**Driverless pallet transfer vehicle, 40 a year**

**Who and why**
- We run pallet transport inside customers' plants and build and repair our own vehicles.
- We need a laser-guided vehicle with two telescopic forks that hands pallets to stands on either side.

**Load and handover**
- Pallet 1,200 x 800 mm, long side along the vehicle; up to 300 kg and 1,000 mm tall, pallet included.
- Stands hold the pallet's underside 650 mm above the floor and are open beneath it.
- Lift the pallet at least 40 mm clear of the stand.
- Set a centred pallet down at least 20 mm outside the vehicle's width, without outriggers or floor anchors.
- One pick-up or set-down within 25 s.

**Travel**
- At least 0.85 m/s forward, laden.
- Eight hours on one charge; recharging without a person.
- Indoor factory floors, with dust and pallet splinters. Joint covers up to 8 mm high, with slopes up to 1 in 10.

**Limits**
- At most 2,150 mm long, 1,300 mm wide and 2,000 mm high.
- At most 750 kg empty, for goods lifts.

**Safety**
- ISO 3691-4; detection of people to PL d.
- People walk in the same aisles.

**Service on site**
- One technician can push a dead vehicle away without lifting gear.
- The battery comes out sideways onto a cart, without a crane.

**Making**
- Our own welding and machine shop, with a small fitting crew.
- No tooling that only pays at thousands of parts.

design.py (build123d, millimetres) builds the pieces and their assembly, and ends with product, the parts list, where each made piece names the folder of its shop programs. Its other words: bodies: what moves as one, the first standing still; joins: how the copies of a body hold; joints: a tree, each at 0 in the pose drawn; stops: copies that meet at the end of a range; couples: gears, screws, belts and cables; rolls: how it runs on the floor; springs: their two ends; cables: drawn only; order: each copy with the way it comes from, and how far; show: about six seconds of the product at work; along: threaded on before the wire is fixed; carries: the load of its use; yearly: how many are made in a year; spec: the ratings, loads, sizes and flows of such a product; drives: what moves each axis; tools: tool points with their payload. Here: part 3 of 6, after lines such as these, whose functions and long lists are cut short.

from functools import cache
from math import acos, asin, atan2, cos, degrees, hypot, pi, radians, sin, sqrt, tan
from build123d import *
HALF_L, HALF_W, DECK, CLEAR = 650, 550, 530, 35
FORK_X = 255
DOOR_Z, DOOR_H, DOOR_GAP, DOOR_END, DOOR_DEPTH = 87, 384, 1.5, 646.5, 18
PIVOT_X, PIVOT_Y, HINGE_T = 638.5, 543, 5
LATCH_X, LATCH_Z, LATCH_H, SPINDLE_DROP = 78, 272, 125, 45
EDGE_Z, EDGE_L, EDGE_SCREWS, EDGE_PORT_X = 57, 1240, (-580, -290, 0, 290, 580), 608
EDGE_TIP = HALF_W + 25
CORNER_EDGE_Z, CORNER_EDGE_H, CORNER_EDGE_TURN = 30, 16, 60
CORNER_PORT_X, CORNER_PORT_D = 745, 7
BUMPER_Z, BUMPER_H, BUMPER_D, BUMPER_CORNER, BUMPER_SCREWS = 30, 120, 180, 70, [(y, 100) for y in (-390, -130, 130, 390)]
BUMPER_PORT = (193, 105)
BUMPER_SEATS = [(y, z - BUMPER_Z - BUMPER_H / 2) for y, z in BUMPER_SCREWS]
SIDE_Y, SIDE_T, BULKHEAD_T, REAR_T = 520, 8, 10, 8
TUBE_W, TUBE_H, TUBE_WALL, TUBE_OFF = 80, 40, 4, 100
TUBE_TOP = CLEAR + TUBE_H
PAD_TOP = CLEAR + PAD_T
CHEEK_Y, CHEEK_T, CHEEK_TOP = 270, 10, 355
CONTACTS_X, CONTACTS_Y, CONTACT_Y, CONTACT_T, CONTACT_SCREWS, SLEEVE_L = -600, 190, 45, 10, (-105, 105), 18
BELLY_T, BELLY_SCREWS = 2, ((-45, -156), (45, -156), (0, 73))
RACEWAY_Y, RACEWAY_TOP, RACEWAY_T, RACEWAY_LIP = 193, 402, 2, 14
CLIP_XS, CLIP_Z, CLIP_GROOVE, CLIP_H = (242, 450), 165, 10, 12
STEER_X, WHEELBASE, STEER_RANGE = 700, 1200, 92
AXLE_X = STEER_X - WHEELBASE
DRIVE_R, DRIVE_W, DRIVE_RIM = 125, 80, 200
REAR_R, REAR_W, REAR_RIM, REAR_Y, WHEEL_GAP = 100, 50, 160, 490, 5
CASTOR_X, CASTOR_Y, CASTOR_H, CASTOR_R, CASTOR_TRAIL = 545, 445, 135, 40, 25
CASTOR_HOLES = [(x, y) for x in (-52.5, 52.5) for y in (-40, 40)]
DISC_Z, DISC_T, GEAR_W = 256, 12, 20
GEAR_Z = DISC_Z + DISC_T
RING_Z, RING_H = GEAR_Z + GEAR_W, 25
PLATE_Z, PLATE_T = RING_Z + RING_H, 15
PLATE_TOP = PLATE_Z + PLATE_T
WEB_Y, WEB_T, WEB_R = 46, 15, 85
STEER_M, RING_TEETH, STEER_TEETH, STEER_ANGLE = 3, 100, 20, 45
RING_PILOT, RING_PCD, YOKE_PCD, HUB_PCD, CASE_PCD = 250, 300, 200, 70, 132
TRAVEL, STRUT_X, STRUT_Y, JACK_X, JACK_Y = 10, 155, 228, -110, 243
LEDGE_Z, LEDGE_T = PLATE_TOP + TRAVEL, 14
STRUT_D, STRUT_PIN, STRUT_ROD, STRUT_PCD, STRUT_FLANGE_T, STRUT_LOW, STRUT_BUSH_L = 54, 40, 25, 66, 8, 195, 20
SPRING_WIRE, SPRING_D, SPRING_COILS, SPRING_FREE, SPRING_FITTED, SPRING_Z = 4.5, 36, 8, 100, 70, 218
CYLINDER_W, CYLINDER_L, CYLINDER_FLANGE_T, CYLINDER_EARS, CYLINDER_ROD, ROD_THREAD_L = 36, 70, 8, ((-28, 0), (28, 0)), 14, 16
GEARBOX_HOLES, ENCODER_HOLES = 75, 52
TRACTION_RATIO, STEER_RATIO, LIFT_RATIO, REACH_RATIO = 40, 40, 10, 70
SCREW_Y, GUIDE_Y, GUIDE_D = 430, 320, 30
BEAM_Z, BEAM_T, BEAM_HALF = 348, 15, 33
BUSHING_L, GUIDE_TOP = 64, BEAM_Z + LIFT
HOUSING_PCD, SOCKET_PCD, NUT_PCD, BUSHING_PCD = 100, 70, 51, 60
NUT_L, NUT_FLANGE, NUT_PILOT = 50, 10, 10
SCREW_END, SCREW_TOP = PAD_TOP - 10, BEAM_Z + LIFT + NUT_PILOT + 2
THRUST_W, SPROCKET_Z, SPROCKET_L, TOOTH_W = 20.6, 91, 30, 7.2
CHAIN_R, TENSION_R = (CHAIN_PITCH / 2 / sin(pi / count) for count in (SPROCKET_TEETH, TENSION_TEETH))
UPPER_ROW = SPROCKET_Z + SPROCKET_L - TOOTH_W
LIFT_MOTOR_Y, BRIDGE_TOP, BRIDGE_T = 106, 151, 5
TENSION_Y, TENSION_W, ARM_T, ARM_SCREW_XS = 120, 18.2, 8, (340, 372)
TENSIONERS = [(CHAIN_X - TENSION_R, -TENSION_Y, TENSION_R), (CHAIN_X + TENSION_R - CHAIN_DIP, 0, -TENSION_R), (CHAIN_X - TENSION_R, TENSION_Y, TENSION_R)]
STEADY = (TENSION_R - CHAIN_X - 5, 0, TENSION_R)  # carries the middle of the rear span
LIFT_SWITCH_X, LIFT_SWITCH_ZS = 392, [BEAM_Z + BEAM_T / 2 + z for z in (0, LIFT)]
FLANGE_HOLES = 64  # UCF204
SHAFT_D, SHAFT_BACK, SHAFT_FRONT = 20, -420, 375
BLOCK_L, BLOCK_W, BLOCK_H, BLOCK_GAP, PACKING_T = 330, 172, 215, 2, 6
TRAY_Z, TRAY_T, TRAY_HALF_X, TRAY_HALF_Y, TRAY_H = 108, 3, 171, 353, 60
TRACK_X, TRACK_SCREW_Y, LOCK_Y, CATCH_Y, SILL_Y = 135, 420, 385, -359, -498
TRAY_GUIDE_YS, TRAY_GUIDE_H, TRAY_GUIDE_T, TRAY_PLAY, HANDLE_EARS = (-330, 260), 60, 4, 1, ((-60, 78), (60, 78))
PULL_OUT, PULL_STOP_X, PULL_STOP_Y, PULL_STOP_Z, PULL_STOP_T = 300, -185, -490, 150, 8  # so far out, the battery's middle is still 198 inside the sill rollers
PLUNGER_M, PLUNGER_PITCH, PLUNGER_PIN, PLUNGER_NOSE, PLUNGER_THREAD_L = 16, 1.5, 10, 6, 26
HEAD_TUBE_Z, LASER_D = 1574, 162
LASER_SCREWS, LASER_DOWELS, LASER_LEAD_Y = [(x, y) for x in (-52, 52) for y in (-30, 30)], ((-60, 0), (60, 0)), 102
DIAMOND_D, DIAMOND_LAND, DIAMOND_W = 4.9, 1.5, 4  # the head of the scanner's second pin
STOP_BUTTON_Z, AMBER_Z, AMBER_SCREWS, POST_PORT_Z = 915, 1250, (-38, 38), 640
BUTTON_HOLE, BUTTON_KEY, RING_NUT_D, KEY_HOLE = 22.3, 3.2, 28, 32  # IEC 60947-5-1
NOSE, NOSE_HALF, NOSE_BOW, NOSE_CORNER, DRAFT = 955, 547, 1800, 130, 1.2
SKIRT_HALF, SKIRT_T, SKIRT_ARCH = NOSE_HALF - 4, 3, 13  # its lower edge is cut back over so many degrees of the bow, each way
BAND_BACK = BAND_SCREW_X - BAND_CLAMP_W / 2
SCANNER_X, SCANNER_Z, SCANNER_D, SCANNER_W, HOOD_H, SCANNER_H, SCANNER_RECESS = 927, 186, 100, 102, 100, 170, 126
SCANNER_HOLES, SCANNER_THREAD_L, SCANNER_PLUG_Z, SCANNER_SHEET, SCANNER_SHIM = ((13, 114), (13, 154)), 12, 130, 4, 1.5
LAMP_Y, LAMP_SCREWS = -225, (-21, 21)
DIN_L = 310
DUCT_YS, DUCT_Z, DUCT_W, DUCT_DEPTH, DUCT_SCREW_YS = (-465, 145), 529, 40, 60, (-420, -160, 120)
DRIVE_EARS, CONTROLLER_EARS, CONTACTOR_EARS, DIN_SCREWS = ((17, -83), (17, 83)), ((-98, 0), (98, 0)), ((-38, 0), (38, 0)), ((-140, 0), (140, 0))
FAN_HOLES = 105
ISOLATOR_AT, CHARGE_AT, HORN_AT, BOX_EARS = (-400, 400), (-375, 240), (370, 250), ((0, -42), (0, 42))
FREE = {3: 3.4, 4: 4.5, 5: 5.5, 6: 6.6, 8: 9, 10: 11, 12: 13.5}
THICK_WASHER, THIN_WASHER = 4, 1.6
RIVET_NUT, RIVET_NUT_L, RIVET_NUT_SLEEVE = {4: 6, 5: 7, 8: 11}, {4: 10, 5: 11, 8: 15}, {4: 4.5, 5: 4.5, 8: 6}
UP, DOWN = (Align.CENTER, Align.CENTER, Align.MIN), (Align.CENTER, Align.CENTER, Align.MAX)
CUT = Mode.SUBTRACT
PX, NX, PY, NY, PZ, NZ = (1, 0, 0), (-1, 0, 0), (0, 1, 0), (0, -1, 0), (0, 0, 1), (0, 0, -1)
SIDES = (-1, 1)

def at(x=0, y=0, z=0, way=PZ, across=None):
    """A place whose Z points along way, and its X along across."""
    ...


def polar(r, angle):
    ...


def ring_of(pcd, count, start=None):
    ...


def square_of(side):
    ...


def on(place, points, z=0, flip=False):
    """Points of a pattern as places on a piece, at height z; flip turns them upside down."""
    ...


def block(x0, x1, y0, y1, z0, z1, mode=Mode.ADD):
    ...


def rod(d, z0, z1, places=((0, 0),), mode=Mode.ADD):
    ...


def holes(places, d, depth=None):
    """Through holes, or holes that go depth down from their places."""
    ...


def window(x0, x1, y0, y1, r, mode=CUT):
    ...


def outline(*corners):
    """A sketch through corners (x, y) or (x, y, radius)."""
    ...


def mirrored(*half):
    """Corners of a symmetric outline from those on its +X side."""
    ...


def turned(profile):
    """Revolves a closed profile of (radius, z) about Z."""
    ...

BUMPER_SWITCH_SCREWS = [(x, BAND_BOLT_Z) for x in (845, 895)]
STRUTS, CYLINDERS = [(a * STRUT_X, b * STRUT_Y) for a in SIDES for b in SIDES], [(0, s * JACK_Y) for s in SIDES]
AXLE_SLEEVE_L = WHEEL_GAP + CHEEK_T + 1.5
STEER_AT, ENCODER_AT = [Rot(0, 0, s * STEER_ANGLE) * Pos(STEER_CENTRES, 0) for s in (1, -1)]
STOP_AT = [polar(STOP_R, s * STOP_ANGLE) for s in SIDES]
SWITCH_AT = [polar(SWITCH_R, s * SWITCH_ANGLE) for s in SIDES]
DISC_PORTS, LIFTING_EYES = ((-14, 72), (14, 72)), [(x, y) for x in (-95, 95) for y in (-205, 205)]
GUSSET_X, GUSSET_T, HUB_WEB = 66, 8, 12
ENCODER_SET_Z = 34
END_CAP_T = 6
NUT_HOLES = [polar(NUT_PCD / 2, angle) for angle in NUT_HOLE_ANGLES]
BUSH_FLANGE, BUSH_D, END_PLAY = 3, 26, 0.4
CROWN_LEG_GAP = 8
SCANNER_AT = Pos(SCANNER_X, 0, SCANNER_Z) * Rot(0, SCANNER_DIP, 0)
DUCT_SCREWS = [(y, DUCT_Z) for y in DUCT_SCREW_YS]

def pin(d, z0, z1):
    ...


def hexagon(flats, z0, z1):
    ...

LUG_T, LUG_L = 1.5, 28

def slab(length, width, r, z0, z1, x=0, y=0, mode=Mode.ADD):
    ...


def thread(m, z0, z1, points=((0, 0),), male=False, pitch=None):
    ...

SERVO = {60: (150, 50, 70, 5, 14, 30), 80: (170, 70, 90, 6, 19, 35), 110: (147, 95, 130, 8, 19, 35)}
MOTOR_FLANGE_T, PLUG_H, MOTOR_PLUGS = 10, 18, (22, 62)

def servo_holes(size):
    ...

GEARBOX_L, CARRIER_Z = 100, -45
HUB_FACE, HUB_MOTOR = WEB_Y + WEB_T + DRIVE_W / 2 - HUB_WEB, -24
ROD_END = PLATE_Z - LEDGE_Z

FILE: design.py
def flanged_bush():
    with BuildPart() as part:
        turned(
            [
                (10.02, BUSH_FLANGE), (BUSH_D / 2 + 0.02, BUSH_FLANGE), (BUSH_D / 2 + 0.02, GEAR_W), (16, GEAR_W), (16, GEAR_W + BUSH_FLANGE),
                (10.02, GEAR_W + BUSH_FLANGE)
            ]
        )
    return part.part


def flange_bearing_housing():
    with BuildPart() as part:
        slab(86, 86, 11, 0, 11)
        rod(62, 11, 25)
        holes(square_of(FLANGE_HOLES), 12)
        holes([(0, 0)], 33.06)
        rod(40, 10, 20, mode=CUT)
    return part.part


def flange_bearing_insert():
    with BuildPart() as part:
        rod(33, 2, 33)
        rod(39.9, 10.05, 19.95)
        holes([(0, 0)], SHAFT_D)
        block(0, 20, -0.6, 0.6, 26, 33, CUT)
    return part.part


# ================================================================ Battery and electrics
TERMINAL_X, TERMINAL_D, TERMINAL_H, TERMINAL_THREAD_L, BOOT_H, BOOT_WALL = 130, 20, 5, 12, 15, 1.4
POLES, POLE_TOP = [(s * TERMINAL_X, 0) for s in SIDES], BLOCK_H + TERMINAL_H


def battery_block():
    """Its poles are low inserts, tapped M8."""
    with BuildPart() as part:
        slab(BLOCK_L - 2, BLOCK_W - 2, 6, 0, BLOCK_H - 22)
        slab(BLOCK_L, BLOCK_W, 8, BLOCK_H - 22, BLOCK_H)
        fillet(part.edges().group_by(Axis.Z)[0] + part.edges().group_by(Axis.Z)[-1], 4)
        rod(TERMINAL_D, BLOCK_H, POLE_TOP, POLES)
        holes(on(Location(), POLES, POLE_TOP), 8, TERMINAL_THREAD_L)
    return part.part


def terminal_boot():
    """Grips a pole and covers it, its screw and its lug; the lead leaves toward +X."""
    with BuildPart() as part:
        rod(TERMINAL_D + 2 * BOOT_WALL, 0, BOOT_H)
        block(0, LUG_L + 6, -4.5 - BOOT_WALL, 4.5 + BOOT_WALL, 0, BOOT_H)
        rod(TERMINAL_D - 0.3, 0, BOOT_H - BOOT_WALL, mode=CUT)
        block(0, LUG_L + 6, -4.5, 4.5, 0, BOOT_H - BOOT_WALL, CUT)
    return part.part


def battery_packing():
    """A foam band round a block's foot, drawn free; the tray and the next block squeeze it by a third."""
    with BuildPart() as part:
        slab(BLOCK_L - 2 + 2 * PACKING_T, BLOCK_W - 2 + 2 * PACKING_T, 6 + PACKING_T, 0, 20)
        slab(BLOCK_L - 2, BLOCK_W - 2, 6, 0, 20, mode=CUT)
    return part.part


def roller_track():
    """The long chain passes between its near block and its sill roller. Its rollers turn; they are drawn fast."""
    high, end = TRAY_Z - TUBE_TOP, LOCK_Y + 15
    with BuildPart() as part:
        block(-15, 15, SILL_Y - 14, TRACK_SCREW_Y + 12, 0, 5)
        for y0, y1 in ((CATCH_Y, LOCK_Y), (SILL_Y - 14, SILL_Y + 14)):
            block(-15, 15, y0, y1, 5, high - 5)
            block(-12, 12, y0, y1, 5, high, CUT)
        rod(24, -12, 12, [at(0, y, high - 12, PX) for y in (SILL_Y, *range(-320, 321, 80))])
        block(-15, 15, -end, CATCH_Y + 14, 5, high)
        block(-15, 15, CATCH_Y - 2.7, CATCH_Y + 2.7, high - 6, high, CUT)
        block(-15, 15, LOCK_Y - 15, end, 5, high)
        block(-15, 15, end, end + 11, 5, high + 12)
        holes([at(0, s * LOCK_Y, high) for s in SIDES], 8, 20)
        holes([(0, s * TRACK_SCREW_Y) for s in SIDES], FREE[8])
    return part.part


def index_plunger():
    """Z = 0 is the end of its thread. Its knob draws the sprung pin in; they are drawn as one."""
    with BuildPart() as part:
        turned([(0, -5), (2, -5), (2.5, -4), (2.5, 0), (5, 0), (5, 17), (6, 17), (6, 23), (4, 24), (4, 33), (9, 37), (9, 43), (0, 45)])
    return part.part


def pull_out_plunger():
    """Z = 0 is the end of its thread. Its knob draws the sprung pin in for as long as it is held; they are drawn as one."""
    r, collar = PLUNGER_PIN / 2, PLUNGER_THREAD_L
    with BuildPart() as part:
        turned([(0, -12), (r - 1.5, -12), (r, -10.5), (r, 0), (PLUNGER_M / 2, 0), (PLUNGER_M / 2, collar + 8), (7, 48), (15, 54), (15, 62), (0, 65)])
        hexagon(19, collar, collar + 8)
    return part.part


def bow_handle():
    (_, y), (x, _) = HANDLE_EARS
    with BuildPart() as part:
        with BuildLine(Plane.XZ.offset(-y)):
            FilletPolyline((12 - x, 3), (12 - x, 42), (x - 12, 42), (x - 12, 3), radius=14)
        with BuildSketch(at(12 - x, y, 3)):
            Circle(5)
        sweep()
        for s in SIDES:
            slab(28, 18, 4, 0, 3, s * (x - 6), y)
        holes(HANDLE_EARS, FREE[5])
    return part.part


def device(width, height, depth, ears, m):
    """A case on a 3 mm foot plate with screw holes."""
    xs, ys = zip(*ears)
    slab(max(width, 2 * max(xs) + 14), max(height, 2 * max(ys) + 14), 3, 0, 3)
    slab(width, height, 3, 3, depth)
    holes(ears, FREE[m])


DRIVE_DEPTH, DRIVE_H, DRIVE_ROWS, DRIVE_SOCKETS = 100, 150, (-45, -10, 25, 56), (77, 37)
CONTROLLER_COLUMNS, CONTROLLER_ROWS = (-55, 0, 55), (-35, 35)


def servo_drive():
    with BuildPart() as part:
        device(52, DRIVE_H, DRIVE_DEPTH, DRIVE_EARS, 4)
        for z in range(12, 60, 8):
            block(14, 26, -DRIVE_H / 2, DRIVE_H / 2, z, z + 5, CUT)
        for y in DRIVE_ROWS:
            block(-18, 18, y - 13, y + 13, DRIVE_DEPTH, DRIVE_DEPTH + 10)
        for z in DRIVE_SOCKETS:
            block(-10, 10, -DRIVE_H / 2 - 8, -DRIVE_H / 2, z - 12, z + 12)
    return part.part


def controller():
    with BuildPart() as part:
        device(180, 120, 55, CONTROLLER_EARS, 4)
        with Locations(*[(x, y, 55) for x in CONTROLLER_COLUMNS for y in CONTROLLER_ROWS]):
            Box(44, 22, 8, align=UP)
    return part.part


def contactor():
    with BuildPart() as part:
        device(58, 62, 70, CONTACTOR_EARS, 4)
        rod(12, 70, 82, [(-15, 0), (15, 0)])
    return part.part


def small_case(depth):
    with BuildPart() as part:
        device(58, 44, depth, CONTACTOR_EARS, 4)
    return part.part


def wiring_duct():
    """Its lid, and the slots in its walls that the leads leave by, are not drawn."""
    with BuildPart() as part:
        block(*DUCT_YS, DUCT_Z - DUCT_W / 2, DUCT_Z + DUCT_W / 2, 0, DUCT_DEPTH)
        block(*DUCT_YS, DUCT_Z - DUCT_W / 2 + 1.5, DUCT_Z + DUCT_W / 2 - 1.5, 2, DUCT_DEPTH, CUT)
        holes(DUCT_SCREWS, FREE[4])
    return part.part


def power_box(depth, knob):
    with BuildPart() as part:
        device(56, 66, depth, BOX_EARS, 5)
        rod(knob, depth, depth + 8)
    return part.part


SOCKET_DEPTH, PLUG_BACK = 28, 62


def battery_socket():
    with BuildPart() as part:
        device(50, 60, SOCKET_DEPTH, BOX_EARS, 5)
        slab(40, 50, 3, 8, SOCKET_DEPTH, mode=CUT)
    return part.part


def battery_plug():
    with BuildPart() as part:
        slab(40, 50, 3, 8, SOCKET_DEPTH)
        slab(46, 56, 6, SOCKET_DEPTH, PLUG_BACK)
    return part.part


def cable_clip():
    with BuildPart() as part:
        slab(16, 36, 3, 0, CLIP_H)
        for s in SIDES:
            rod(9, -8, 8, [at(0, s * CLIP_GROOVE, 4.5, PX)], CUT)
            block(-8, 8, s * CLIP_GROOVE - 4.5, s * CLIP_GROOVE + 4.5, 0, 4.5, CUT)
        holes([(0, 0)], FREE[5])
    return part.part


def edge_trim(x0, x1, y0, y1, r, t):
    """A rubber strip that lines a window in a plate t thick; its lips are not drawn."""
    with BuildPart() as part:
        with BuildSketch():
            window(x0 - 0.15, x1 + 0.15, y0 - 0.15, y1 + 0.15, r + 0.15, Mode.ADD)
            window(x0 + 2, x1 - 2, y0 + 2, y1 - 2, r - 2)
        extrude(amount=t)
    return part.part


def foam(length, width, fitted):
    """Drawn as it lies squeezed, to 70 % of its thickness."""
    with BuildPart() as part:
        Box(length, width, fitted, align=UP)
    return part.part


def isolator():
    with BuildPart() as part:
        device(56, 66, 50, BOX_EARS, 5)
        rod(44, 50, 58)
        slab(12, 56, 4, 58, 76)
    return part.part


def din_rail():
    """EN 60715, 35 x 7.5."""
    with BuildPart() as part:
        extrude(Plane.YZ * outline(*mirrored((13.5, 0), (13.5, 6.5), (17.5, 6.5), (17.5, 7.5), (12.5, 7.5), (12.5, 1))), DIN_L / 2, both=True)
        holes(DIN_SCREWS, FREE[4])
    return part.part


def din_module(width, height, depth):
    with BuildPart() as part:
        extrude(
            Plane.YZ * outline(*mirrored((height / 2, 4), (height / 2, 0.6 * depth), (height / 2 - 16, 0.6 * depth), (height / 2 - 16, depth))), width / 2,
            both=True
        )
        block(-width, width, -17.5, 17.5, 6.5, 7.5, CUT)
        block(-width, width, -15, 15, 0, 7, CUT)
    return part.part


def fan():
    """Its rotor is drawn fast to its frame."""
    with BuildPart() as part:
        slab(120, 120, 7, 0, 25)
        holes([(0, 0)], 114)
        rod(42, 0, 23)
        for angle in range(0, 360, 90):
            with Locations(Rot(0, 0, angle + 45)):
                block(0, 60, -2, 2, 0, 3)
        for angle in range(0, 360, 60):
            with Locations(Rot(0, 0, angle) * Pos(36, 0, 14) * Rot(30, 0, 0)):
                Box(36, 24, 1.5)
        holes(square_of(FAN_HOLES), FREE[4])
    return part.part


def fan_guard():
    with BuildPart() as part:
        with BuildSketch():
            RectangleRounded(120, 120, 7)
            for y in range(-48, 49, 8):
                with Locations((0, y)):
                    SlotOverall(2 * sqrt(56**2 - y**2), 6, mode=CUT)
        extrude(amount=1)
        holes(square_of(FAN_HOLES), FREE[4])
    return part.part


SWITCH_BACK, SWITCH_EYE = BUMPER_SWITCH_SCREWS[0][0] - 12, BUMPER_SWITCH_SCREWS[1][0] + 34


def bumper_switch():
    """Z is inboard from the cheek. A touch ahead on the band slackens its cord, one at a corner pulls the far cord; 3 either way opens the switch."""
    back, front = (x for x, _ in BUMPER_SWITCH_SCREWS)
    with BuildPart() as part:
        block(SWITCH_BACK, front + 12, -15, 15, -15, 15)
        rod(6, front + 12, SWITCH_EYE - 11, [at(way=PX)])
        rod(14, -2, 2, [(SWITCH_EYE - 7, 0)])
        holes([(SWITCH_EYE - 7, 0)], 7)
        holes([(back, 0), (front, 0)], FREE[5])
    return part.part


# ================================================================ What shows outside
def laser_body():
    with BuildPart() as part:
        rod(LASER_D, 0, 92)
        fillet(part.edges().group_by(Axis.Z)[-1], 4)
        rod(6, 0, 14, LASER_SCREWS, CUT)
        rod(5.02, 0, 7, LASER_DOWELS, CUT)
    return part.part


def diamond_pin():
    """Its head is relieved along X, the line to the round dowel, so it sets only the scanner's heading."""
    y, x = polar(DIAMOND_D / 2, degrees(asin(DIAMOND_LAND / DIAMOND_D)))
    with BuildPart() as part:
        extrude(outline(*mirrored((x, DIAMOND_D), (x, y), (DIAMOND_W / 2, 0), (x, -y), (x, -DIAMOND_D))), 12)
        add(pin(DIAMOND_D, 1, 12), mode=Mode.INTERSECT)
        add(pin(5, 0, 6))
    return part.part


LASER_PLUG_Z = 8


def laser_plug():
    """An angled plug on the scanner's +Y side; its lead leaves downward."""
    with BuildPart() as part:
        rod(16, LASER_D / 2, LASER_LEAD_Y, [at(z=LASER_PLUG_Z + 12, way=PY)])
        rod(18, LASER_PLUG_Z, LASER_PLUG_Z + 22, [(0, LASER_LEAD_Y)])
        fillet(part.edges().filter_by(GeomType.CIRCLE).group_by(Axis.Z)[-1], 1.5)
    return part.part


def laser_head():
    with BuildPart() as part:
        rod(56, 0, 40)
        fillet(part.edges().group_by(Axis.Z)[-1], 6)
        block(22, 30, -9, 9, 10, 30, CUT)
    return part.part


def scanner_body():
    """It hangs head down; its back is on X = 0. The traction motor swings under the bevel of its back."""
    with BuildPart() as part:
        slab(SCANNER_D, SCANNER_W, 9, HOOD_H, SCANNER_H, SCANNER_D / 2)
        chamfer(part.edges().group_by(Axis.Z)[-1], 5)
        block(SCANNER_D - 1, SCANNER_D, -28, 28, HOOD_H + 30, HOOD_H + 56, CUT)
        extrude(Plane.XZ * outline((0, HOOD_H), (0, 18), (12, 4), (12, HOOD_H)), 35, both=True)
        slab(SCANNER_D - 10, SCANNER_W, 30, 0, 7, SCANNER_D / 2 + 7)
        holes([at(x, s * SCANNER_W / 2, z, (0, s, 0)) for s in SIDES for x, z in SCANNER_HOLES], 5, SCANNER_THREAD_L)
    return part.part


SCANNER_PLUG_L = 14


def scanner_plug():
    with BuildPart() as part:
        block(-SCANNER_PLUG_L, 0, -14, 14, SCANNER_PLUG_Z - 9, SCANNER_PLUG_Z + 9)
        fillet(part.edges().filter_by(Axis.X), 4)
    return part.part


def rear_bumper():
    """Foam over a contact strip, on an aluminium back; its back is on z = 0, and Y is up. It trips within 25, and stands 79 beyond the cover's screws."""
    half = HALF_W + 15
    with BuildPart() as part:
        extrude(Plane.XZ * outline(*mirrored((half, 0), (half - 3, BUMPER_D, BUMPER_CORNER))), BUMPER_H / 2, both=True)
        fillet([e for e in part.edges() if abs(e.center().Y) > BUMPER_H / 2 - 1 and e.center().Z > 1], 12)
        rod(8, 0, 12, BUMPER_SEATS, CUT)
    return part.part


def pendant_socket():
    """With its dust cap; the panel's face is z = 0."""
    with BuildPart() as part:
        turned([(0, -20), (8, -20), (8, 0), (10, 0), (10, 2), (9, 2), (9, 8), (8, 9), (0, 9)])
    return part.part


def scanner_window():
    with BuildPart() as part:
        with Locations((SCANNER_D / 2, 0, 7)):
            Cone(42, 48, HOOD_H - 7, align=UP)
        block(0, 12, -60, 60, 0, HOOD_H, CUT)
    return part.part


def beacon_pole():
    with BuildPart() as part:
        turned([(7, 0), (28, 0), (28, 6), (13, 7), (11, 16), (11, 68), (7, 68)])
        holes([(0, y) for y in LAMP_SCREWS], FREE[4])
        rod(9, 6, 9, [(0, y) for y in LAMP_SCREWS], CUT)
    return part.part


def beacon_tier(length, edge):
    with BuildPart() as part:
        rod(70, 0, length)
        fillet(part.edges().group_by(Axis.Z)[-1], edge)
    return part.part


def amber_lamp():
    with BuildPart() as part:
        slab(108, 28, 13, 0, 15)
        fillet(part.edges().group_by(Axis.Z)[-1], 9)
        holes([(x, 0) for x in AMBER_SCREWS], FREE[3])
        rod(7, 5, 15, [(x, 0) for x in AMBER_SCREWS], CUT)
    return part.part

def button(mushroom):
    """A 22 mm operator; the panel's face is z = 0. A key keeps the stop button from turning."""
    head = [(14.5, 10), (9, 10), (9, 18), (20, 20), (20, 27), (13, 32), (0, 34)] if mushroom else [(13.5, 7), (11, 8), (10, 11), (0, 11)]
    with BuildPart() as part:
        turned([(0, -38), (9.5, -38), (9.5, -16), (11, -16), (11, 0), (head[0][0], 0), *head])
        if mushroom:
            rod(BUTTON_KEY - 0.2, -2.5, 0, [(BUTTON_HOLE / 2, 0)])
    return part.part


def crown_pad():
    """A rubber ring, drawn as it lies squeezed between the crown and the post's bend."""
    with BuildPart() as part:
        rod(14, -CROWN_LEG_GAP - 2, 0)
        holes([(0, 0)], 5)
        split(bisect_by=Plane((0, 0, 1.1 - CROWN_LEG_GAP), z_dir=(0, 0.17, 1)))
    return part.part


def blanking_plug():
    r = KEY_HOLE / 2
    with BuildPart() as part:
        turned([(0, 0), (r - 1.2, 0), (r - 1.2, -5), (r - 0.5, -5), (r + 0.04, -4), (r + 0.04, 0), (r + 1.5, 0), (r + 0.5, 1.5), (0, 1.5)])
    return part.part


def cable_bush(d, length):
    r = d / 2
    with BuildPart() as part:
        turned([(r - 1.5, -length), (r - 0.5, -length), (r + 0.15, 1 - length), (r + 0.15, 0), (r + 3, 0), (r + 2.5, 1.5), (r - 1.5, 1.5)])
    return part.part


def antenna():
    with BuildPart() as part:
        turned([(0, -8), (6, -8), (6, 0), (11, 0), (9, 14), (0, 16)])
    return part.part


def display():
    with BuildPart() as part:
        slab(180, 92, 3, 0, 3)
        slab(172, 84, 1, -32, 0)
        slab(150, 44, 1, 2, 3, 0, 16, CUT)
        with Locations((0, -26, 3)), GridLocations(19, 16, 8, 2):
            Box(14, 11, 1, align=UP)
    return part.part


def latch_housing():
    """Z = 0 is the door's face; the origin is on the spindle."""
    with BuildPart() as part:
        slab(28, LATCH_H, 5, 0, 4, 0, SPINDLE_DROP)
        slab(22, LATCH_H - 8, 2, -12, 0, 0, SPINDLE_DROP)
        slab(16, 78, 3, 2.5, 4, 0, SPINDLE_DROP + 16, CUT)
        rod(20, -21, -12)
        holes([(0, 0)], 12.06)
        rod(18, 1, 4, mode=CUT)
        rod(16, -8, -4, mode=CUT)
    return part.part


CAM_Z = SIDE_Y + SIDE_T - HALF_W - 0.1


def latch_spindle():
    with BuildPart() as part:
        rod(17.6, 1.1, 5)
        rod(12, CAM_Z, 1.1)
        rod(15.6, -7.9, -4.1)
        block(-4, 4, -4, 4, CAM_Z - 3.5, CAM_Z)
        block(-1, 1, -5, 5, 2, 5, CUT)
        rod(5, CAM_Z - 3.5, CAM_Z + 8, mode=CUT)
    return part.part


def latch_cam():
    with BuildPart() as part:
        slab(56, 18, 8, CAM_Z - 4, CAM_Z, 18)
        block(-4.1, 4.1, -4.1, 4.1, CAM_Z - 4, CAM_Z, CUT)
    return part.part


def contact_edge():
    """A hollow rubber profile whose foot slides into the C-rail; its front end has no foot, and lies on the post. It trips within 5, and gives 19."""
    tip, post_face = (y - SIDE_Y - SIDE_T for y in (EDGE_TIP, HALF_W))
    section = [(x, y, *r) for y, x, *r in mirrored((19, 8), (19, 15), (12, 15), (12, 18), (24, 18), (24, tip, 14))]
    with BuildPart() as part:
        with BuildSketch(Plane.XY.offset(2 - HALF_L)):
            add(outline(*section))
            window(post_face + 3, tip - 3, -19, 19, 9)
        extrude(amount=HALF_L + BAND_BACK - 3)
        block(0, post_face, -30, 30, HALF_L - 2, BAND_BACK, CUT)
    return part.part


SKIRT_CORNER_Y = SKIRT_HALF - NOSE_CORNER
SKIRT_CORNER_X = NOSE - NOSE_BOW + sqrt((NOSE_BOW - NOSE_CORNER) ** 2 + (2 * SKIRT_T) ** 2 - SKIRT_CORNER_Y**2)


def corner_edge():
    """Goes on from the contact edge, under the band, to where the band has room to trip. Z is the axis of the skirt's corner. It trips within 5, and gives 25."""
    tip, half = EDGE_TIP - SKIRT_CORNER_Y, CORNER_EDGE_H / 2
    with BuildSketch(Plane.XZ) as section:
        add(outline((NOSE_CORNER, -half), (tip, -half, 7), (tip, half, 7), (NOSE_CORNER, half)))
        window(NOSE_CORNER + 4, tip - 3, 3 - half, half - 3, 4)
    with BuildPart() as part:
        revolve(section.sketch, Axis.Z, CORNER_EDGE_TURN)
        extrude(section.sketch, SKIRT_CORNER_X - BAND_BACK, dir=NY)
        rod(CORNER_PORT_D, 0, 2 * SKIRT_T, [at(NOSE_CORNER, CORNER_PORT_X - SKIRT_CORNER_X, 0, NX)])  # the lead's sleeve
    return part.part


# ================================================================ Where each copy stands
PLACES, PIECES, BODIES = {}, {}, {"frame": []}
S235, S355, DC01, C45, TURNING, ALU = "mild steel S235", "structural steel S355", "steel DC01", "steel C45", "free-cutting steel 11SMnPb30", "aluminium 6061-T6"
CREAM, BLUE, DARK, BLACK, ZINC, OXIDE = "#ecebd8 paint", "#1459b4 paint", "#34373b paint", "#17181a paint", "zinc steel", "blackened steel"
GREY, NIGHT, ANODISED = "#9a9ea3 paint", "#151515 plastic", "black anodised"


def lay(name, places, body="frame"):
    """Adds copies of a piece to a body, and gives their names."""
    before = len(PLACES.setdefault(name, []))
    PLACES[name] += places
    names = [f"{name}-{before + k + 1}" for k in range(len(places))]
    BODIES.setdefault(body, []).extend(names)
    return names


def made(name, material, finish, places, body="frame"):
    PIECES[name] = {"folder": name.lower().replace(" ", "_"), "material": material, "finish": finish}
    return lay(name, places, body)


def bought(name, what, places, body="frame", **facts):
    PIECES[name] = {"bought": what, **facts}
    return lay(name, places, body)


def screws(kind, m, length, places, body="frame"):
    standard = {"Cap": "ISO4762", "Button": "ISO7380", "Countersunk": "ISO10642", "Set": "ISO4026"}[kind]
    return bought(f"{kind} screw M{m}x{length}, nylon patch", f"{standard} M{m}x{length}", places, body)


def thick_washers(places, body="frame"):
    return bought("Thick washer M8", "thick washer DIN 6340 M8", places, body, material="steel", finish=ZINC)


def wide_washers(places):
    return bought("Wide washer M6", "wide washer ISO 7093 M6", places, material="steel", finish=ZINC)


def rivet_nuts(m, places, hosts):
    threads = thread(m, -RIVET_NUT_L[m], -RIVET_NUT_SLEEVE[m])
    nuts = bought(f"Rivet nut M{m}", f"knurled blind rivet nut M{m}, flush head, open end", places, material="steel", finish=ZINC, threads=threads)
    JOINS.extend([copy, host, "crimp"] for copy, host in zip(nuts, hosts))
    return each(nuts, PZ, 30)


def hex_spacers(name, m, length, stud, places, body="frame"):
    threads = thread(m, -stud, 0, male=True) + thread(m, max(2, length - 14), length)
    return bought(name, f"hexagon spacer M{m} x {length}, male and female", places, body, material="steel", finish=ZINC, threads=threads)


def in_tubes(places):
    """Rivet nuts in the tops of the cross tubes."""
    return rivet_nuts(8, places, [min(tubes, key=lambda tube: abs(place_of(tube).position.X - p.position.X)) for p in places])


def brass_sleeves(places):
    return bought("Brass sleeve", f"brass spacer sleeve 12 x 8.4 x {SLEEVE_L}", places, material="brass", finish="brass")


def sensor_nuts(places, body="frame"):
    return bought("Sensor lock nut", "ISO4035 M12x1", places, body)


def cable_bushes(d, length, places, hosts, body="frame"):
    bushes = bought(f"Cable bush {d}x{length}", f"rubber grommet for a {d} mm hole, {length} long", places, body, material="rubber", finish="black rubber")
    JOINS.extend([bush, host, "press"] for bush, host in zip(bushes, hosts))
    return each(bushes, PZ, length + 15)


def raised(places, z):
    return [p * Pos(0, 0, z) for p in places]


def place_of(copy):
    name, _, number = copy.rpartition("-")
    return PLACES[name][int(number) - 1]


def axis_of(place, way=PZ):
    return [round(v, 5) for v in (place * Pos(*way)).position - place.position]


def upright(y):
    """For a plate drawn with X along the vehicle and Y up, whose thickness runs from y toward -Y."""
    return at(0, y, 0, NY)


def crosswise(x):
    """For a plate drawn with X across the vehicle and Y up, whose thickness runs forward from x."""
    return at(x, way=PX)


def put(copies, way=None, travel=150):
    return {"put": list(copies), **({"from": list(way), "travel": travel} if way else {})}


def each(copies, way=PZ, travel=80):
    """Steps for copies that each come along a way of their own frame: screws by default."""
    ways = {}
    for copy in copies:
        ways.setdefault(tuple(axis_of(place_of(copy), way)), []).append(copy)
    return [put(names, w, travel) for w, names in ways.items()]


def along(copies, *path):
    return {"put": list(copies), "path": [list(move) for move in path]}


def group(name, *steps):
    return {"group": name, "steps": list(steps)}


def hinge(name, parent, place, body=None, **more):
    JOINTS.append({"name": name, "type": "hinge", "on": parent, "moves": body or name, "at": list(place.position), "axis": axis_of(place), **more})


def join(how, first, others):
    JOINS.extend([first, other, how] for other in others)


def servo(role, size, rating, grams, face, parent):
    """A servo whose flange lies on face, with its screws. Its rotor is a body of its own."""
    what, rotor_body, m = f"servo motor 48 V {rating}", f"{role.lower()} rotor", SERVO[size][3]
    case = bought(f"{role} motor", what, [face], parent, material="aluminium", finish=BLACK, grams=0.75 * grams)
    rotor = bought(f"{role} motor rotor", what, [face], rotor_body, material="steel", finish="steel", grams=0.25 * grams)
    hinge(rotor_body, parent, face)
    return case + rotor, screws("Cap", m, 20, on(face, servo_holes(size), -MOTOR_FLANGE_T, True), parent)


def reducer(role, what, grams, case_at, input_at, parent, output_body, case_threads, output_threads=(), output_at=None):
    steel, what = {"material": "steel", "finish": "steel"}, what + ", with input clamp collar"
    case = bought(f"{role} gearbox", what, [case_at], parent, material="steel", finish=GREY, grams=0.7 * grams - 200, threads=case_threads)
    output = bought(f"{role} gearbox output", what, [output_at or case_at], output_body, grams=0.3 * grams, threads=list(output_threads), **steel)
    sun = bought(f"{role} gearbox input", what, [input_at], f"{role.lower()} rotor", grams=200, **steel)
    join("clamp", sun[0], [f"{role} motor rotor-1"])
    return case + output + sun


def seat_threads(size, face):
    return thread(SERVO[size][3], face, face + 14, servo_holes(size))


def sensors(places, body="frame"):
    what = "inductive safety proximity switch M12x1 x 60, 4 mm on any metal, 24 V, two channels, with moulded lead and keyed plug"
    return bought("Proximity switch", what, places, body, material="brass", finish="chrome", grams=30, threads=thread(12, -60, 0, male=True, pitch=1))


def end_caps(places, body="frame"):
    """Steps for end caps and the screws through them."""
    return [*each(made("End cap", TURNING, OXIDE, places, body), PZ, 40), *each(screws("Cap", 10, 25, raised(places, END_CAP_T), body), PZ, 40)]


JOINS, JOINTS, COUPLES, STOPS, ORDER = [], [], [], [], []
CORNERS = [(a, b) for a in SIDES for b in SIDES]

# ---- Frame: MIG welded in a jig, then coated; it stands on trestles until the belly pan is on
side_plates = made("Side plate", S235, DARK, [upright(-SIDE_Y), upright(SIDE_Y + SIDE_T)])
bulkhead = made("Bulkhead", S235, DARK, [crosswise(HALF_L - BULKHEAD_T)])
rear_plate = made("Rear plate", S235, DARK, [crosswise(-HALF_L)])
tubes = made("Cross tube", S235, DARK, [Pos(a * FORK_X + b * TUBE_OFF, 0, CLEAR + TUBE_H / 2) * Rot(0, 0, 90 - 90 * b) for a, b in CORNERS])
pads = made("Lift pad", S235, DARK, [Pos(a * FORK_X, b * SCREW_Y, CLEAR) * Rot(0, 0, 90 - 90 * b) for a, b in CORNERS])
drive_cheeks = made("Drive cheek", S235, DARK, [upright(-CHEEK_Y), upright(CHEEK_Y + CHEEK_T)])
ledges = made("Ledge", S355, DARK, [Pos(STEER_X, 0, LEDGE_Z) * Rot(0, 0, 90 - 90 * s) for s in SIDES])
WHEEL_IN = REAR_Y - REAR_W / 2 - WHEEL_GAP
wheel_cheeks = made("Wheel cheek", S235, DARK, [upright(CHEEK_T - WHEEL_IN), upright(WHEEL_IN)])
castor_plates = made("Castor plate", S235, DARK, [at(CASTOR_X, -CASTOR_Y, CASTOR_H + CHEEK_T, NZ), at(CASTOR_X, CASTOR_Y, CASTOR_H)])
TAB_ZS = (DOOR_Z - 1 - HINGE_T, DOOR_Z + DOOR_H + 1)
tabs = made("Hinge tab", S235, DARK, [Pos(a * PIVOT_X, b * PIVOT_Y, z) * Rot(0, 0, 90 - 90 * b) for a, b in CORNERS for z in TAB_ZS])
skirt = made("Nose skirt", S235, BLACK, [Pos(0, 0, CLEAR)])
raceway = made("Raceway", S235, DARK, [at((REAR_T - BULKHEAD_T) / 2, RACEWAY_Y, RACEWAY_TOP, NZ)])
CONTACTS_Z = CLEAR - BELLY_T + CONTACT_T + SLEEVE_L
contact_tabs = made("Contact tab", S235, DARK, [Pos(CONTACTS_X, CONTACTS_Y + y, CONTACTS_Z) for y in CONTACT_SCREWS])
tray_guides = made(
    "Tray guide", S235, DARK, [at(s * (TRAY_HALF_X + TRAY_PLAY), y, TUBE_TOP + TRAY_GUIDE_H / 2, (0, 0, -s), PY) for s in SIDES for y in TRAY_GUIDE_YS]
)
scanner_bracket = made("Scanner bracket", S235, BLACK, [SCANNER_AT])
PLUNGER_AT = at(PULL_STOP_X, PULL_STOP_Y, PULL_STOP_Z, NX)
plunger_tab = made("Plunger tab", S235, DARK, raised([PLUNGER_AT], PLUNGER_NOSE))
join("weld", side_plates[0], plunger_tab)
join("weld", raceway[0], bulkhead + rear_plate)
join("weld", rear_plate[0], contact_tabs)
join("weld", skirt[0], scanner_bracket)
for k, s in enumerate(SIDES):
    join("weld", side_plates[k], tubes + bulkhead + rear_plate + pads[k::2] + [castor_plates[k]] + [t for t in tabs if s * place_of(t).position.Y > 0])
    join("weld", drive_cheeks[k], [tubes[3], ledges[k], *bulkhead, *skirt])
    join("weld", wheel_cheeks[k], [tubes[0], *rear_plate])
    join("weld", castor_plates[k], bulkhead)
    join("weld", tubes[k + 1], tray_guides[2 * k : 2 * k + 2])
    join("weld", pads[k], tubes[:2])
    join("weld", pads[k + 2], tubes[2:])
ORDER += [
    put(side_plates[:1]), put(tubes, PY, 100), put(side_plates[1:], PY, 100), put(pads, NZ, 100), put(rear_plate, NX, 100), put(wheel_cheeks, PZ, 500),
    put(drive_cheeks, PX, 600), put(ledges, PZ, 100)
]
ORDER += [put(bulkhead, PZ, 500), put(castor_plates, NZ, 150), *each(tabs, PY, 50), put(skirt, PX, 300), put(raceway, PZ, 120)]
ORDER += [put(contact_tabs, PZ, 80), put(tray_guides + plunger_tab, PZ, 450), put(scanner_bracket, PZ, 100)]
trim = bought("Bulkhead edge trim", "rubber edge trim", [crosswise(HALF_L - BULKHEAD_T)], material="rubber", finish="black rubber")
join("press", bulkhead[0], trim)
ORDER += each(trim, PZ, 30)
ORDER += cable_bushes(
    10, SIDE_T, [*[at(EDGE_PORT_X, s * SIDE_Y, EDGE_Z, (0, -s, 0)) for s in SIDES], at(REAR_T - HALF_L, *BUMPER_PORT, PX)], side_plates + rear_plate
)

# ---- Rear wheels and castors
for k, s in enumerate(SIDES):
    side, name = at(AXLE_X, s * (REAR_Y - REAR_W / 2), REAR_R, (0, s, 0)), ("right", "left")[k]
    wheel = f"{name} rear wheel"
    hub = made("Rear hub", ALU, "aluminium", [side], wheel)
    tread = bought("Rear tyre", "polyurethane tyre 200 x 50, bonded on", [side], wheel, material="polyurethane", finish="#33302c rubber", grams=700)
    outer = bought("Wheel bearing outer", "BEARING 6205", on(side, [(0, 0)]) + on(side, [(0, 0)], REAR_W - 15), wheel)
    inner = bought("Wheel bearing inner", "BEARING 6205", on(side, [(0, 0)]) + on(side, [(0, 0)], REAR_W - 15))
    between = made("Bearing spacer", TURNING, OXIDE, [side * Pos(0, 0, 15)])
    spacer = made("Wheel spacer", TURNING, OXIDE, [side * Pos(0, 0, REAR_W)])
    slider = made("Axle sleeve", TURNING, OXIDE, [side * at(way=NZ)])
    axle = made("Rear axle", "alloy steel 42CrMo4", OXIDE, [side * at(z=REAR_W + WHEEL_GAP + SIDE_T, way=NZ)])
    end = side * at(z=-AXLE_SLEEVE_L, way=NZ)
    join("glue", hub[0], tread)  # cast onto the hub
    join("press", hub[0], outer)
    hinge(wheel, "frame", at(AXLE_X, s * REAR_Y, REAR_R, PY))
    ORDER += [
        group(wheel, put(hub), *each(tread), put([outer[0], inner[0]], (0, -s, 0), 50), *each(between), put([outer[1], inner[1]], (0, s, 0), 50)),
        put(["@" + wheel], NZ, 220)
    ]
    ORDER += [put(spacer, NZ, 120), *each(slider, PZ, 40), put(axle, (0, s, 0), 100), *end_caps([end])]

    swivel, castor = Pos(CASTOR_X, s * CASTOR_Y, 0), "twin-wheel swivel castor 80 x 60, 600 kg"
    unit = bought("Castor plate bearing", castor, [swivel], material="steel", finish=ZINC, grams=950)
    unit += bought("Castor fork", castor, [swivel], f"{name} castor", material="steel", finish=ZINC, grams=900)
    unit += bought(
        "Castor wheel", castor, [swivel * at(-CASTOR_TRAIL, 0, CASTOR_R, PY)], f"{name} castor wheel", material="polyurethane", finish="#33302c rubber",
        grams=600
    )
    hinge(f"{name} castor", "frame", swivel * Pos(0, 0, CASTOR_H - 17))
    hinge(f"{name} castor wheel", f"{name} castor", place_of(unit[2]))
    ORDER += [put(unit, NZ, 150), *each(screws("Cap", 10, 16, on(swivel, CASTOR_HOLES, CASTOR_H - 6, True)), PZ, 150)]

# ---- Drive and steering unit: the frame stands on its rear wheels and castors, and four struts press this unit onto the floor
UNIT, PIVOT, DRIVE_TOP = "drive unit", Pos(STEER_X, 0, 0), Pos(STEER_X, 0, PLATE_TOP)
disc = made("Yoke disc", S235, DARK, [PIVOT * Pos(0, 0, DISC_Z)], "yoke")
web = made("Yoke web", S235, DARK, [at(STEER_X, WEB_Y + WEB_T, DRIVE_R, NY)], "yoke")
gussets = made("Yoke gusset", S235, DARK, [at(STEER_X + s * GUSSET_X - GUSSET_T / 2, WEB_Y + WEB_T, DISC_Z, PX) for s in SIDES], "yoke")
join("weld", disc[0], web + gussets)
join("weld", web[0], gussets)
ring_gear = made("Ring gear", C45, OXIDE, [PIVOT * Pos(0, 0, GEAR_Z)], "yoke")
SLEWING = "four-point slewing bearing 164 x 324 x 25, sealed"
slewing = bought(
    "Slewing bearing outer", SLEWING, [PIVOT * Pos(0, 0, RING_Z)], UNIT, material="steel", finish="steel", grams=6500,
    threads=thread(12, 3, RING_H, ring_of(RING_PCD, 8))
)
slewing += bought(
    "Slewing bearing inner", SLEWING, [PIVOT * Pos(0, 0, RING_Z)], "yoke", material="steel", finish="steel", grams=3800,
    threads=thread(8, 0, RING_H - 2, ring_of(YOKE_PCD, 8))
)
yoke_screws = screws("Cap", 8, 50, on(PIVOT, ring_of(YOKE_PCD, 8), DISC_Z, True), "yoke")
HUB_AT = place_of(web[0])
TRACTION_FACE = HUB_AT * Pos(0, 0, HUB_MOTOR) * Rot(0, 0, 90)
traction_motor, traction_screws = servo(
    "Traction", 110, "1 kW 3.2 N m 3000 rpm with safety encoder, second sin/cos output and spring brake 4 N m", 5500, TRACTION_FACE, "yoke"
)
wheel_gearbox = reducer(
    "Traction", "planetary wheel gearbox 40:1, 700 kg", 6500, HUB_AT, TRACTION_FACE, "yoke", "drive wheel", seat_threads(110, HUB_MOTOR),
    thread(10, HUB_FACE - 16, HUB_FACE, ring_of(HUB_PCD, 8))
)
case_screws = screws("Cap", 10, 25, on(HUB_AT, ring_of(CASE_PCD, 4, 0), -10, True), "yoke")
RIM_AT = at(STEER_X, -DRIVE_W / 2, DRIVE_R, PY)
drive_hub = made("Drive hub", C45, OXIDE, [RIM_AT], "drive wheel")
drive_tyre = bought(
    "Drive tyre", "polyurethane tyre 250 x 80, bonded on", [RIM_AT], "drive wheel", material="polyurethane", finish="#33302c rubber", grams=1750
)
join("glue", drive_hub[0], drive_tyre)  # cast onto the hub
hub_screws = screws("Cap", 10, 25, on(RIM_AT, ring_of(HUB_PCD, 8), 0, True), "drive wheel")
drive_plate = made("Drive plate", S235, DARK, [PIVOT * Pos(0, 0, PLATE_Z)], UNIT)
ring_screws = screws("Cap", 12, 35, on(DRIVE_TOP, ring_of(RING_PCD, 8)), UNIT)
steering_stops = made("Steering stop", C45, OXIDE, on(PIVOT, STOP_AT, DISC_Z), UNIT)
stop_screws = screws("Cap", 10, 30, on(DRIVE_TOP, STOP_AT), UNIT)
steering_switches = sensors(on(PIVOT, SWITCH_AT, GEAR_Z + 62), UNIT)
steering_switch_nuts = sensor_nuts(on(PIVOT, SWITCH_AT, PLATE_Z, True), UNIT)
STEER_BOX, STEER_OUT = DRIVE_TOP * STEER_AT * Rot(180, 0, 0), PLATE_TOP - GEAR_Z
STEER_FACE = STEER_BOX * Pos(0, 0, -GEARBOX_L)
steering_motor, steering_motor_screws = servo("Steering", 60, "400 W 1.27 N m 3000 rpm with encoder and spring brake 1.5 N m", 1800, STEER_FACE, UNIT)
steering_gearbox = reducer(
    "Steering", "planetary gearbox size 80, 40:1, long output shaft", 2800, STEER_BOX, STEER_FACE, UNIT, "steering pinion", seat_threads(60, -GEARBOX_L),
    thread(8, STEER_OUT - 22, STEER_OUT - 0.5)
)
steering_box_screws = screws("Cap", 8, 25, on(STEER_BOX, square_of(GEARBOX_HOLES), -12, True), UNIT)
steering_pinion = made("Steering pinion", C45, OXIDE, [STEER_BOX * Pos(0, 0, STEER_OUT - GEAR_W)], "steering pinion")
pinion_end = thick_washers([STEER_BOX * Pos(0, 0, STEER_OUT)], "steering pinion"), screws(
    "Cap", 8, 20, [STEER_BOX * Pos(0, 0, STEER_OUT + THICK_WASHER)], "steering pinion"
)
ENCODER, ENCODER_BOX = "absolute multi-turn safety encoder 58 mm, CANopen and two-channel SSI, 24 V", DRIVE_TOP * ENCODER_AT * Rot(180, 0, 0)
encoder = bought("Steering encoder", ENCODER, [ENCODER_BOX], UNIT, material="aluminium", finish=GREY, grams=350)
encoder += bought("Steering encoder shaft", ENCODER, [ENCODER_BOX], "encoder pinion", material="steel", finish="steel", grams=60)
encoder_screws = screws("Cap", 5, 16, on(ENCODER_BOX, square_of(ENCODER_HOLES), -6, True), UNIT)
ENCODER_GEAR = PIVOT * ENCODER_AT * Pos(0, 0, GEAR_Z + 4)
encoder_pinion = made("Encoder pinion", C45, OXIDE, [ENCODER_GEAR], "encoder pinion")
encoder_set = screws("Set", 4, 8, [ENCODER_GEAR * at(12, 0, ENCODER_SET_Z, PX)], "encoder pinion")
STRUT_AT = on(PIVOT, STRUTS)
strut_sleeves = made("Strut sleeve", ALU, "aluminium", raised(STRUT_AT, STRUT_LOW), UNIT)
strut_bushes = [
    bought(name, f"wrapped bush ISO 3547, PTFE-lined steel, {d} x {outer} x {STRUT_BUSH_L}", raised(STRUT_AT, z), UNIT, material="steel", finish="bronze")
    for name, d, outer, z in (("Lower strut bush", STRUT_ROD, STRUT_ROD + 3, STRUT_LOW), ("Upper strut bush", STRUT_PIN, STRUT_PIN + 4, PLATE_TOP - STRUT_BUSH_L))
]
JOINS += [[seat, bush, "press"] for row in strut_bushes for seat, bush in zip(strut_sleeves, row)]
strut_screws = screws("Cap", 6, 20, [q for p in STRUT_AT for q in on(p, ring_of(STRUT_PCD, 4), PLATE_Z - STRUT_FLANGE_T, True)], UNIT)
strut_springs = made("Strut spring", "spring steel", ZINC, raised(STRUT_AT, SPRING_Z), UNIT)
strut_pins = made("Strut pin", "alloy steel 42CrMo4", OXIDE, raised(STRUT_AT, LEDGE_Z))
rebound_stops = end_caps(on(PIVOT, STRUTS, STRUT_LOW - TRAVEL, True))
SPRINGS = [
    {"copy": spring, "from": [UNIT, [STEER_X + x, y, SPRING_Z]], "to": ["frame", [STEER_X + x, y, SPRING_Z + SPRING_FITTED]]}
    for spring, (x, y) in zip(strut_springs, STRUTS)
]
# Two cylinders lock the suspension before the forks leave the middle. The springs then cannot push the vehicle over: with 300 kg at full reach
# it leans 0.1 deg on its tyres. It tips at 455 kg with the near castor trailed in, and at 365 kg with the load 130 further out.
# With the valve open, a reservoir in the cylinder takes up the oil that the rod displaces
CYLINDER = "sealed hydraulic locking cylinder 25 x 25, 5 kN, with 5 cm3 compensating reservoir, latching seat valve 24 V 12 W and valve position switch"
CYLINDER_AT = on(PIVOT, CYLINDERS, PLATE_Z, True)
cylinders = bought("Lock cylinder", CYLINDER, CYLINDER_AT, UNIT, material="steel", finish=ZINC, grams=750)
cylinder_rods = bought(
    "Lock cylinder rod", CYLINDER, CYLINDER_AT, material="steel", finish="chrome", grams=90, threads=thread(8, ROD_END, ROD_END + ROD_THREAD_L)
)
cylinder_screws = screws("Cap", 6, 20, [q for p in CYLINDER_AT for q in on(p, CYLINDER_EARS, CYLINDER_FLANGE_T)], UNIT)
# The jack screws stand clear of the ledges. Run down, through the front doors, they lift the braked wheel 10 off the floor, and a dead vehicle can be pushed.
jack_screws = screws("Cap", 12, 50, on(PIVOT, [(JACK_X, s * JACK_Y) for s in SIDES], LEDGE_Z + LEDGE_T + TRAVEL + 1), UNIT)
# The wheel follows the floor over a strip and into a hollow, and hangs on its stops when the vehicle is hoisted.
JOINTS.append({"name": "suspension", "type": "slide", "on": "frame", "moves": UNIT, "at": [STEER_X, 0, PLATE_Z], "axis": PZ, "range": [-TRAVEL, TRAVEL]})
STOPS += [
    {"joint": "suspension", "at": TRAVEL, "between": drive_plate + ledges[:1]},
    {"joint": "suspension", "at": -TRAVEL, "between": [strut_sleeves[0], rebound_stops[0]["put"][0]]},
]
hinge("steering", UNIT, PIVOT * Pos(0, 0, RING_Z + 14), "yoke", range=[-STEER_RANGE, STEER_RANGE])
hinge("traction", "yoke", at(STEER_X, 0, DRIVE_R, PY), "drive wheel")
hinge("steering pinion", UNIT, DRIVE_TOP * STEER_AT)
hinge("encoder pinion", UNIT, DRIVE_TOP * ENCODER_AT)
COUPLES += [
    {"follows": "steering pinion", "drive": "steering", "ratio": -RING_TEETH / STEER_TEETH, "between": steering_pinion + ring_gear},
    {"follows": "encoder pinion", "drive": "steering", "ratio": -RING_TEETH / STEER_TEETH, "between": encoder_pinion + ring_gear},
    {"follows": "steering rotor", "drive": "steering pinion", "ratio": -STEER_RATIO, "between": steering_gearbox[:0:-1], "unit": True},
    {"follows": "traction rotor", "drive": "traction", "ratio": -TRACTION_RATIO, "between": wheel_gearbox[:0:-1], "unit": True},
]
STOPS += [{"joint": "steering", "at": s * STEER_RANGE, "between": disc + [stop]} for s, stop in zip(SIDES, steering_stops[::-1])]
ORDER += [
    group("drive wheel", put(drive_hub), *each(drive_tyre, PZ, 100)),
    group("yoke", put(disc), put(web, NZ, 50), put(gussets, PY, 90), *cable_bushes(20, DISC_T, on(PIVOT, DISC_PORTS, GEAR_Z), disc * 2, "yoke")),
    *[
        group(f"strut {k}", put([seat]), put([lower], NZ, 30), put([upper], PZ, 30))
        for k, (seat, lower, upper) in enumerate(zip(strut_sleeves, *strut_bushes), 1)
    ],
    group(
        UNIT,
        put(slewing), put(ring_gear, NZ, 50), put(["@yoke"], NZ, 50), *each(yoke_screws), put(wheel_gearbox, PY, 200), *each(case_screws),
        put(traction_motor, PY, 60), *each(traction_screws, PZ, 170),
        put(["@drive wheel"], NY, 150), *each(hub_screws), put(drive_plate, PZ, 50), *each(ring_screws),
        *[put([stop], (0, s, 0), 150) for stop, s in zip(steering_stops, SIDES)], *each(stop_screws), *each(steering_switches),
        *each(steering_switch_nuts, PZ, 50),
        put(steering_gearbox, PZ, 90), *each(steering_box_screws, PZ, 120), put(steering_pinion, NZ, 50), *each(pinion_end[0]), *each(pinion_end[1]),
        put(steering_motor, PZ, 60), *each(steering_motor_screws, PZ, 180),
        put(encoder, PZ, 80), *each(encoder_screws), put(encoder_pinion, NZ, 60), *each(encoder_set, PZ, 30),
        *[put([f"@strut {k + 1}"], NZ, 40) for k in range(4)], *each(strut_screws, PZ, 130), put(strut_springs, PZ, 120), put(strut_pins, PZ, 160), *rebound_stops,
        *[along(unit, (0, 0, -26), (0, s * 80, 0)) for s, *unit in zip(SIDES, cylinders, cylinder_rods)], *each(cylinder_screws),
    ),
    put(["@" + UNIT], NZ, 600),
    along(made("End cap", TURNING, OXIDE, raised(STRUT_AT, LEDGE_Z + LEDGE_T)), (0, 0, 5), (0, 15, 0), (0, 0, 250)),
    *each(screws("Cap", 10, 25, raised(STRUT_AT, LEDGE_Z + LEDGE_T + END_CAP_T)), PZ, 200),
    *each(jack_screws, PZ, 60),
    *each(thick_washers(on(PIVOT, CYLINDERS, LEDGE_Z + LEDGE_T))),
    *each(screws("Cap", 8, 30, on(PIVOT, CYLINDERS, LEDGE_Z + LEDGE_T + THICK_WASHER))),
]

# ---- Battery tracks
TRACK_AT = [Pos(s * TRACK_X, 0, TUBE_TOP) for s in SIDES]
TRACK_SCREW_AT = [q for p in TRACK_AT for q in on(p, [(0, s * TRACK_SCREW_Y) for s in SIDES])]
tracks = bought(
    "Battery roller track", "roller track 30 x 33 x 944 with sill roller, end blocks and stop", TRACK_AT, material="steel", finish=ZINC, grams=1750,
    threads=thread(8, 13, 33, [(0, s * LOCK_Y) for s in SIDES])
)
ORDER += [*in_tubes(TRACK_SCREW_AT), along(tracks, (0, 0, 35), (0, -1100, 0)), *each(screws("Cap", 8, 20, raised(TRACK_SCREW_AT, 5)))]

# ---- Lift: the screws under the pads are drawn tight last, with the forks on, so that housings and sockets take their places from the beams
BALL_SCREW, SPROCKET = "ball screw 25 x 5 with flanged nut and wipers, DIN 69051", "sprocket 08B-1, 19 teeth, bore 20 with keyway"
CHAIN_CORNERS = [(a * FORK_X, b * SCREW_Y) for a, b in CORNERS]
SCREW_AT = on(Location(), CHAIN_CORNERS)
GUIDE_AT = [Pos(a * FORK_X, b * GUIDE_Y, 0) for a, b in CORNERS]
DRIVEN_SCREW = 1
ball_nuts, sprockets, guides, screw_feet = [], [], [], []
for k, (spot, guide) in enumerate(zip(SCREW_AT, GUIDE_AT)):
    body = f"lift screw {k + 1}"
    unit = bought(
        "Ball screw", BALL_SCREW, [spot], body, material="steel", finish="steel", grams=1500, threads=thread(20, SCREW_END, PAD_TOP + 1, male=True, pitch=1)
    )
    unit += bought("Ball nut", BALL_SCREW, [spot * Pos(0, 0, BEAM_Z)], "lift frame", material="steel", finish="steel", grams=450)
    name, what = ("Double sprocket", "double single " + SPROCKET) if k == DRIVEN_SCREW else ("Sprocket", SPROCKET)
    wheel = bought(name, what, [spot * Pos(0, 0, SPROCKET_Z)], body, material="steel", finish=OXIDE)
    spacer = made("Sprocket spacer", TURNING, OXIDE, [spot * Pos(0, 0, PAD_TOP + THRUST_W)], body)
    housing = made("Screw housing", TURNING, OXIDE, [spot * Pos(0, 0, PAD_TOP)])
    THRUST = "double-row angular contact ball bearing 3204-2RS, 20 x 47 x 20.6"
    bearing = bought("Screw bearing outer", THRUST, [spot * Pos(0, 0, PAD_TOP)], material="steel", finish="steel", grams=100)
    bearing += bought("Screw bearing inner", THRUST, [spot * Pos(0, 0, PAD_TOP)], body, material="steel", finish="steel", grams=60)
    locknut = bought(
        "Bearing locknut", "self-locking bearing nut KM4, M20x1", [spot * Pos(0, 0, PAD_TOP)], body, material="steel", finish="steel",
        threads=thread(20, -6, 0, pitch=1)
    )
    hinge(body, "frame", spot * Pos(0, 0, PAD_TOP + THRUST_W / 2))
    screw_feet.append([put(wheel, NZ, 90), put(spacer, NZ, 60), put(housing, NZ, 60), put(bearing, NZ, 50), put(locknut, NZ, 30)])
    seat = made("Guide socket", TURNING, OXIDE, [guide * Pos(0, 0, PAD_TOP)])
    column = made("Guide post", "hardened shaft steel", "steel", [guide * Pos(0, 0, PAD_TOP)])
    collar = bought("Stop collar", "clamp collar 30 x 54 x 15", [guide * Pos(0, 0, BEAM_Z - BUSHING_L)], material="steel", finish=OXIDE)
    join("clamp", column[0], collar)
    ORDER += [put(seat, PZ, 550), *each(screws("Button", 8, 25, on(guide, ring_of(SOCKET_PCD, 4), CLEAR, True)))]
    ORDER += [put(column, PZ, 550), *each(screws("Button", 10, 30, [guide * at(z=CLEAR, way=NZ)])), put(collar, PZ, 300)]
    ball_nuts.append(unit), sprockets.extend(wheel), guides.extend(collar)
lift_switches = sensors([at(LIFT_SWITCH_X, SCREW_Y + BEAM_HALF + 62, z, PY) for z in LIFT_SWITCH_ZS])
ORDER += [*each(lift_switches), *each(sensor_nuts([at(LIFT_SWITCH_X, SIDE_Y, z, NY) for z in LIFT_SWITCH_ZS]), PZ, 60)]
bushings, caps = [], []
for k, s in enumerate(SIDES):
    beam = made("Lift beam", S355, DARK, [Pos(0, s * SCREW_Y, BEAM_Z) * Rot(0, 0, 90 - 90 * s)], "lift frame")
    pair = bought(
        "Ball bushing", "flanged linear ball bushing LMF30, 30 x 45 x 64", raised(GUIDE_AT[k::2], BEAM_Z), "lift frame", material="steel", finish="steel", grams=480
    )
    bushing_screws, nut_screws = (
        screws("Cap", 6, 20, [q for p in spots[k::2] for q in on(p, pattern, BEAM_Z - NUT_FLANGE, True)], "lift frame")
        for spots, pattern in ((GUIDE_AT, ring_of(BUSHING_PCD, 4)), (SCREW_AT, NUT_HOLES))
    )
    cap = made("End cap", TURNING, OXIDE, raised(GUIDE_AT[k::2], GUIDE_TOP))
    ORDER += [
        group(
            f"lift beam {k + 1}", put(beam), put(pair, NZ, 40), *each(bushing_screws, PZ, 100), *[put(unit, NZ, 130) for unit in ball_nuts[k::2]],
            *each(nut_screws, PZ, 330), *screw_feet[k], *screw_feet[k + 2]
        ),
        put([f"@lift beam {k + 1}"], PZ, 550),
        *each(screws("Button", 8, 25, [q for p in SCREW_AT[k::2] for q in on(p, ring_of(HOUSING_PCD, 4), CLEAR, True)])),
        *each(cap),
        *each(screws("Button", 10, 20, raised(GUIDE_AT[k::2], GUIDE_TOP + END_CAP_T))),
    ]
    bushings += pair
    caps += cap
BRIDGE_AT = Pos(-FORK_X, LIFT_MOTOR_Y, TUBE_TOP)
LIFT_BOX, LIFT_OUT = at(-FORK_X, LIFT_MOTOR_Y, BRIDGE_TOP, NZ), BRIDGE_TOP - UPPER_ROW
LIFT_FACE = LIFT_BOX * Pos(0, 0, -GEARBOX_L)
bridge = made("Motor bridge", S235, DARK, [BRIDGE_AT])
lift_motor, lift_motor_screws = servo(
    "Lift", 80, "500 W 1.6 N m 3000 rpm with absolute multi-turn sin/cos safety encoder and spring brake 2.5 N m", 3200, LIFT_FACE, "frame"
)
lift_gearbox = reducer(
    "Lift", "planetary gearbox size 80, 10:1", 2400, LIFT_BOX, LIFT_FACE, "frame", "lift sprocket",
    seat_threads(80, -GEARBOX_L) + thread(8, -12, 0, square_of(GEARBOX_HOLES)), thread(8, LIFT_OUT - 22, LIFT_OUT - 0.5)
)
motor_sprocket = bought("Sprocket", SPROCKET, [Pos(-FORK_X, LIFT_MOTOR_Y, UPPER_ROW)], "lift sprocket", material="steel", finish=OXIDE)
hinge("lift sprocket", "frame", Pos(-FORK_X, LIFT_MOTOR_Y, BRIDGE_TOP))
long_chain = bought("Long chain", "roller chain 08B-1, 236 links", [Pos(0, 0, SPROCKET_Z)], material="steel", finish=OXIDE, grams=2100)
short_chain = bought("Short chain", "roller chain 08B-1, 70 links", [Pos(0, 0, UPPER_ROW)], material="steel", finish=OXIDE, grams=620)
LONG_CHAIN = [(-FORK_X, -SCREW_Y, CHAIN_R), (FORK_X, -SCREW_Y, CHAIN_R), *TENSIONERS, (FORK_X, SCREW_Y, CHAIN_R), (-FORK_X, SCREW_Y, CHAIN_R), STEADY]
SHORT_CHAIN = [(-FORK_X, LIFT_MOTOR_Y, CHAIN_R), (-FORK_X, SCREW_Y, CHAIN_R)]
FIRST = f"lift screw {DRIVEN_SCREW + 1}"
ARM_AT = [Pos(x, y, TUBE_TOP) * Rot(0, 0, 180 * (x < 0)) for x, y, _ in (*TENSIONERS, STEADY)]
ARM_SCREW_AT = [Pos(x if side > 0 else -x, y, TUBE_TOP) for x in ARM_SCREW_XS for side, y, _ in (*TENSIONERS, STEADY)]
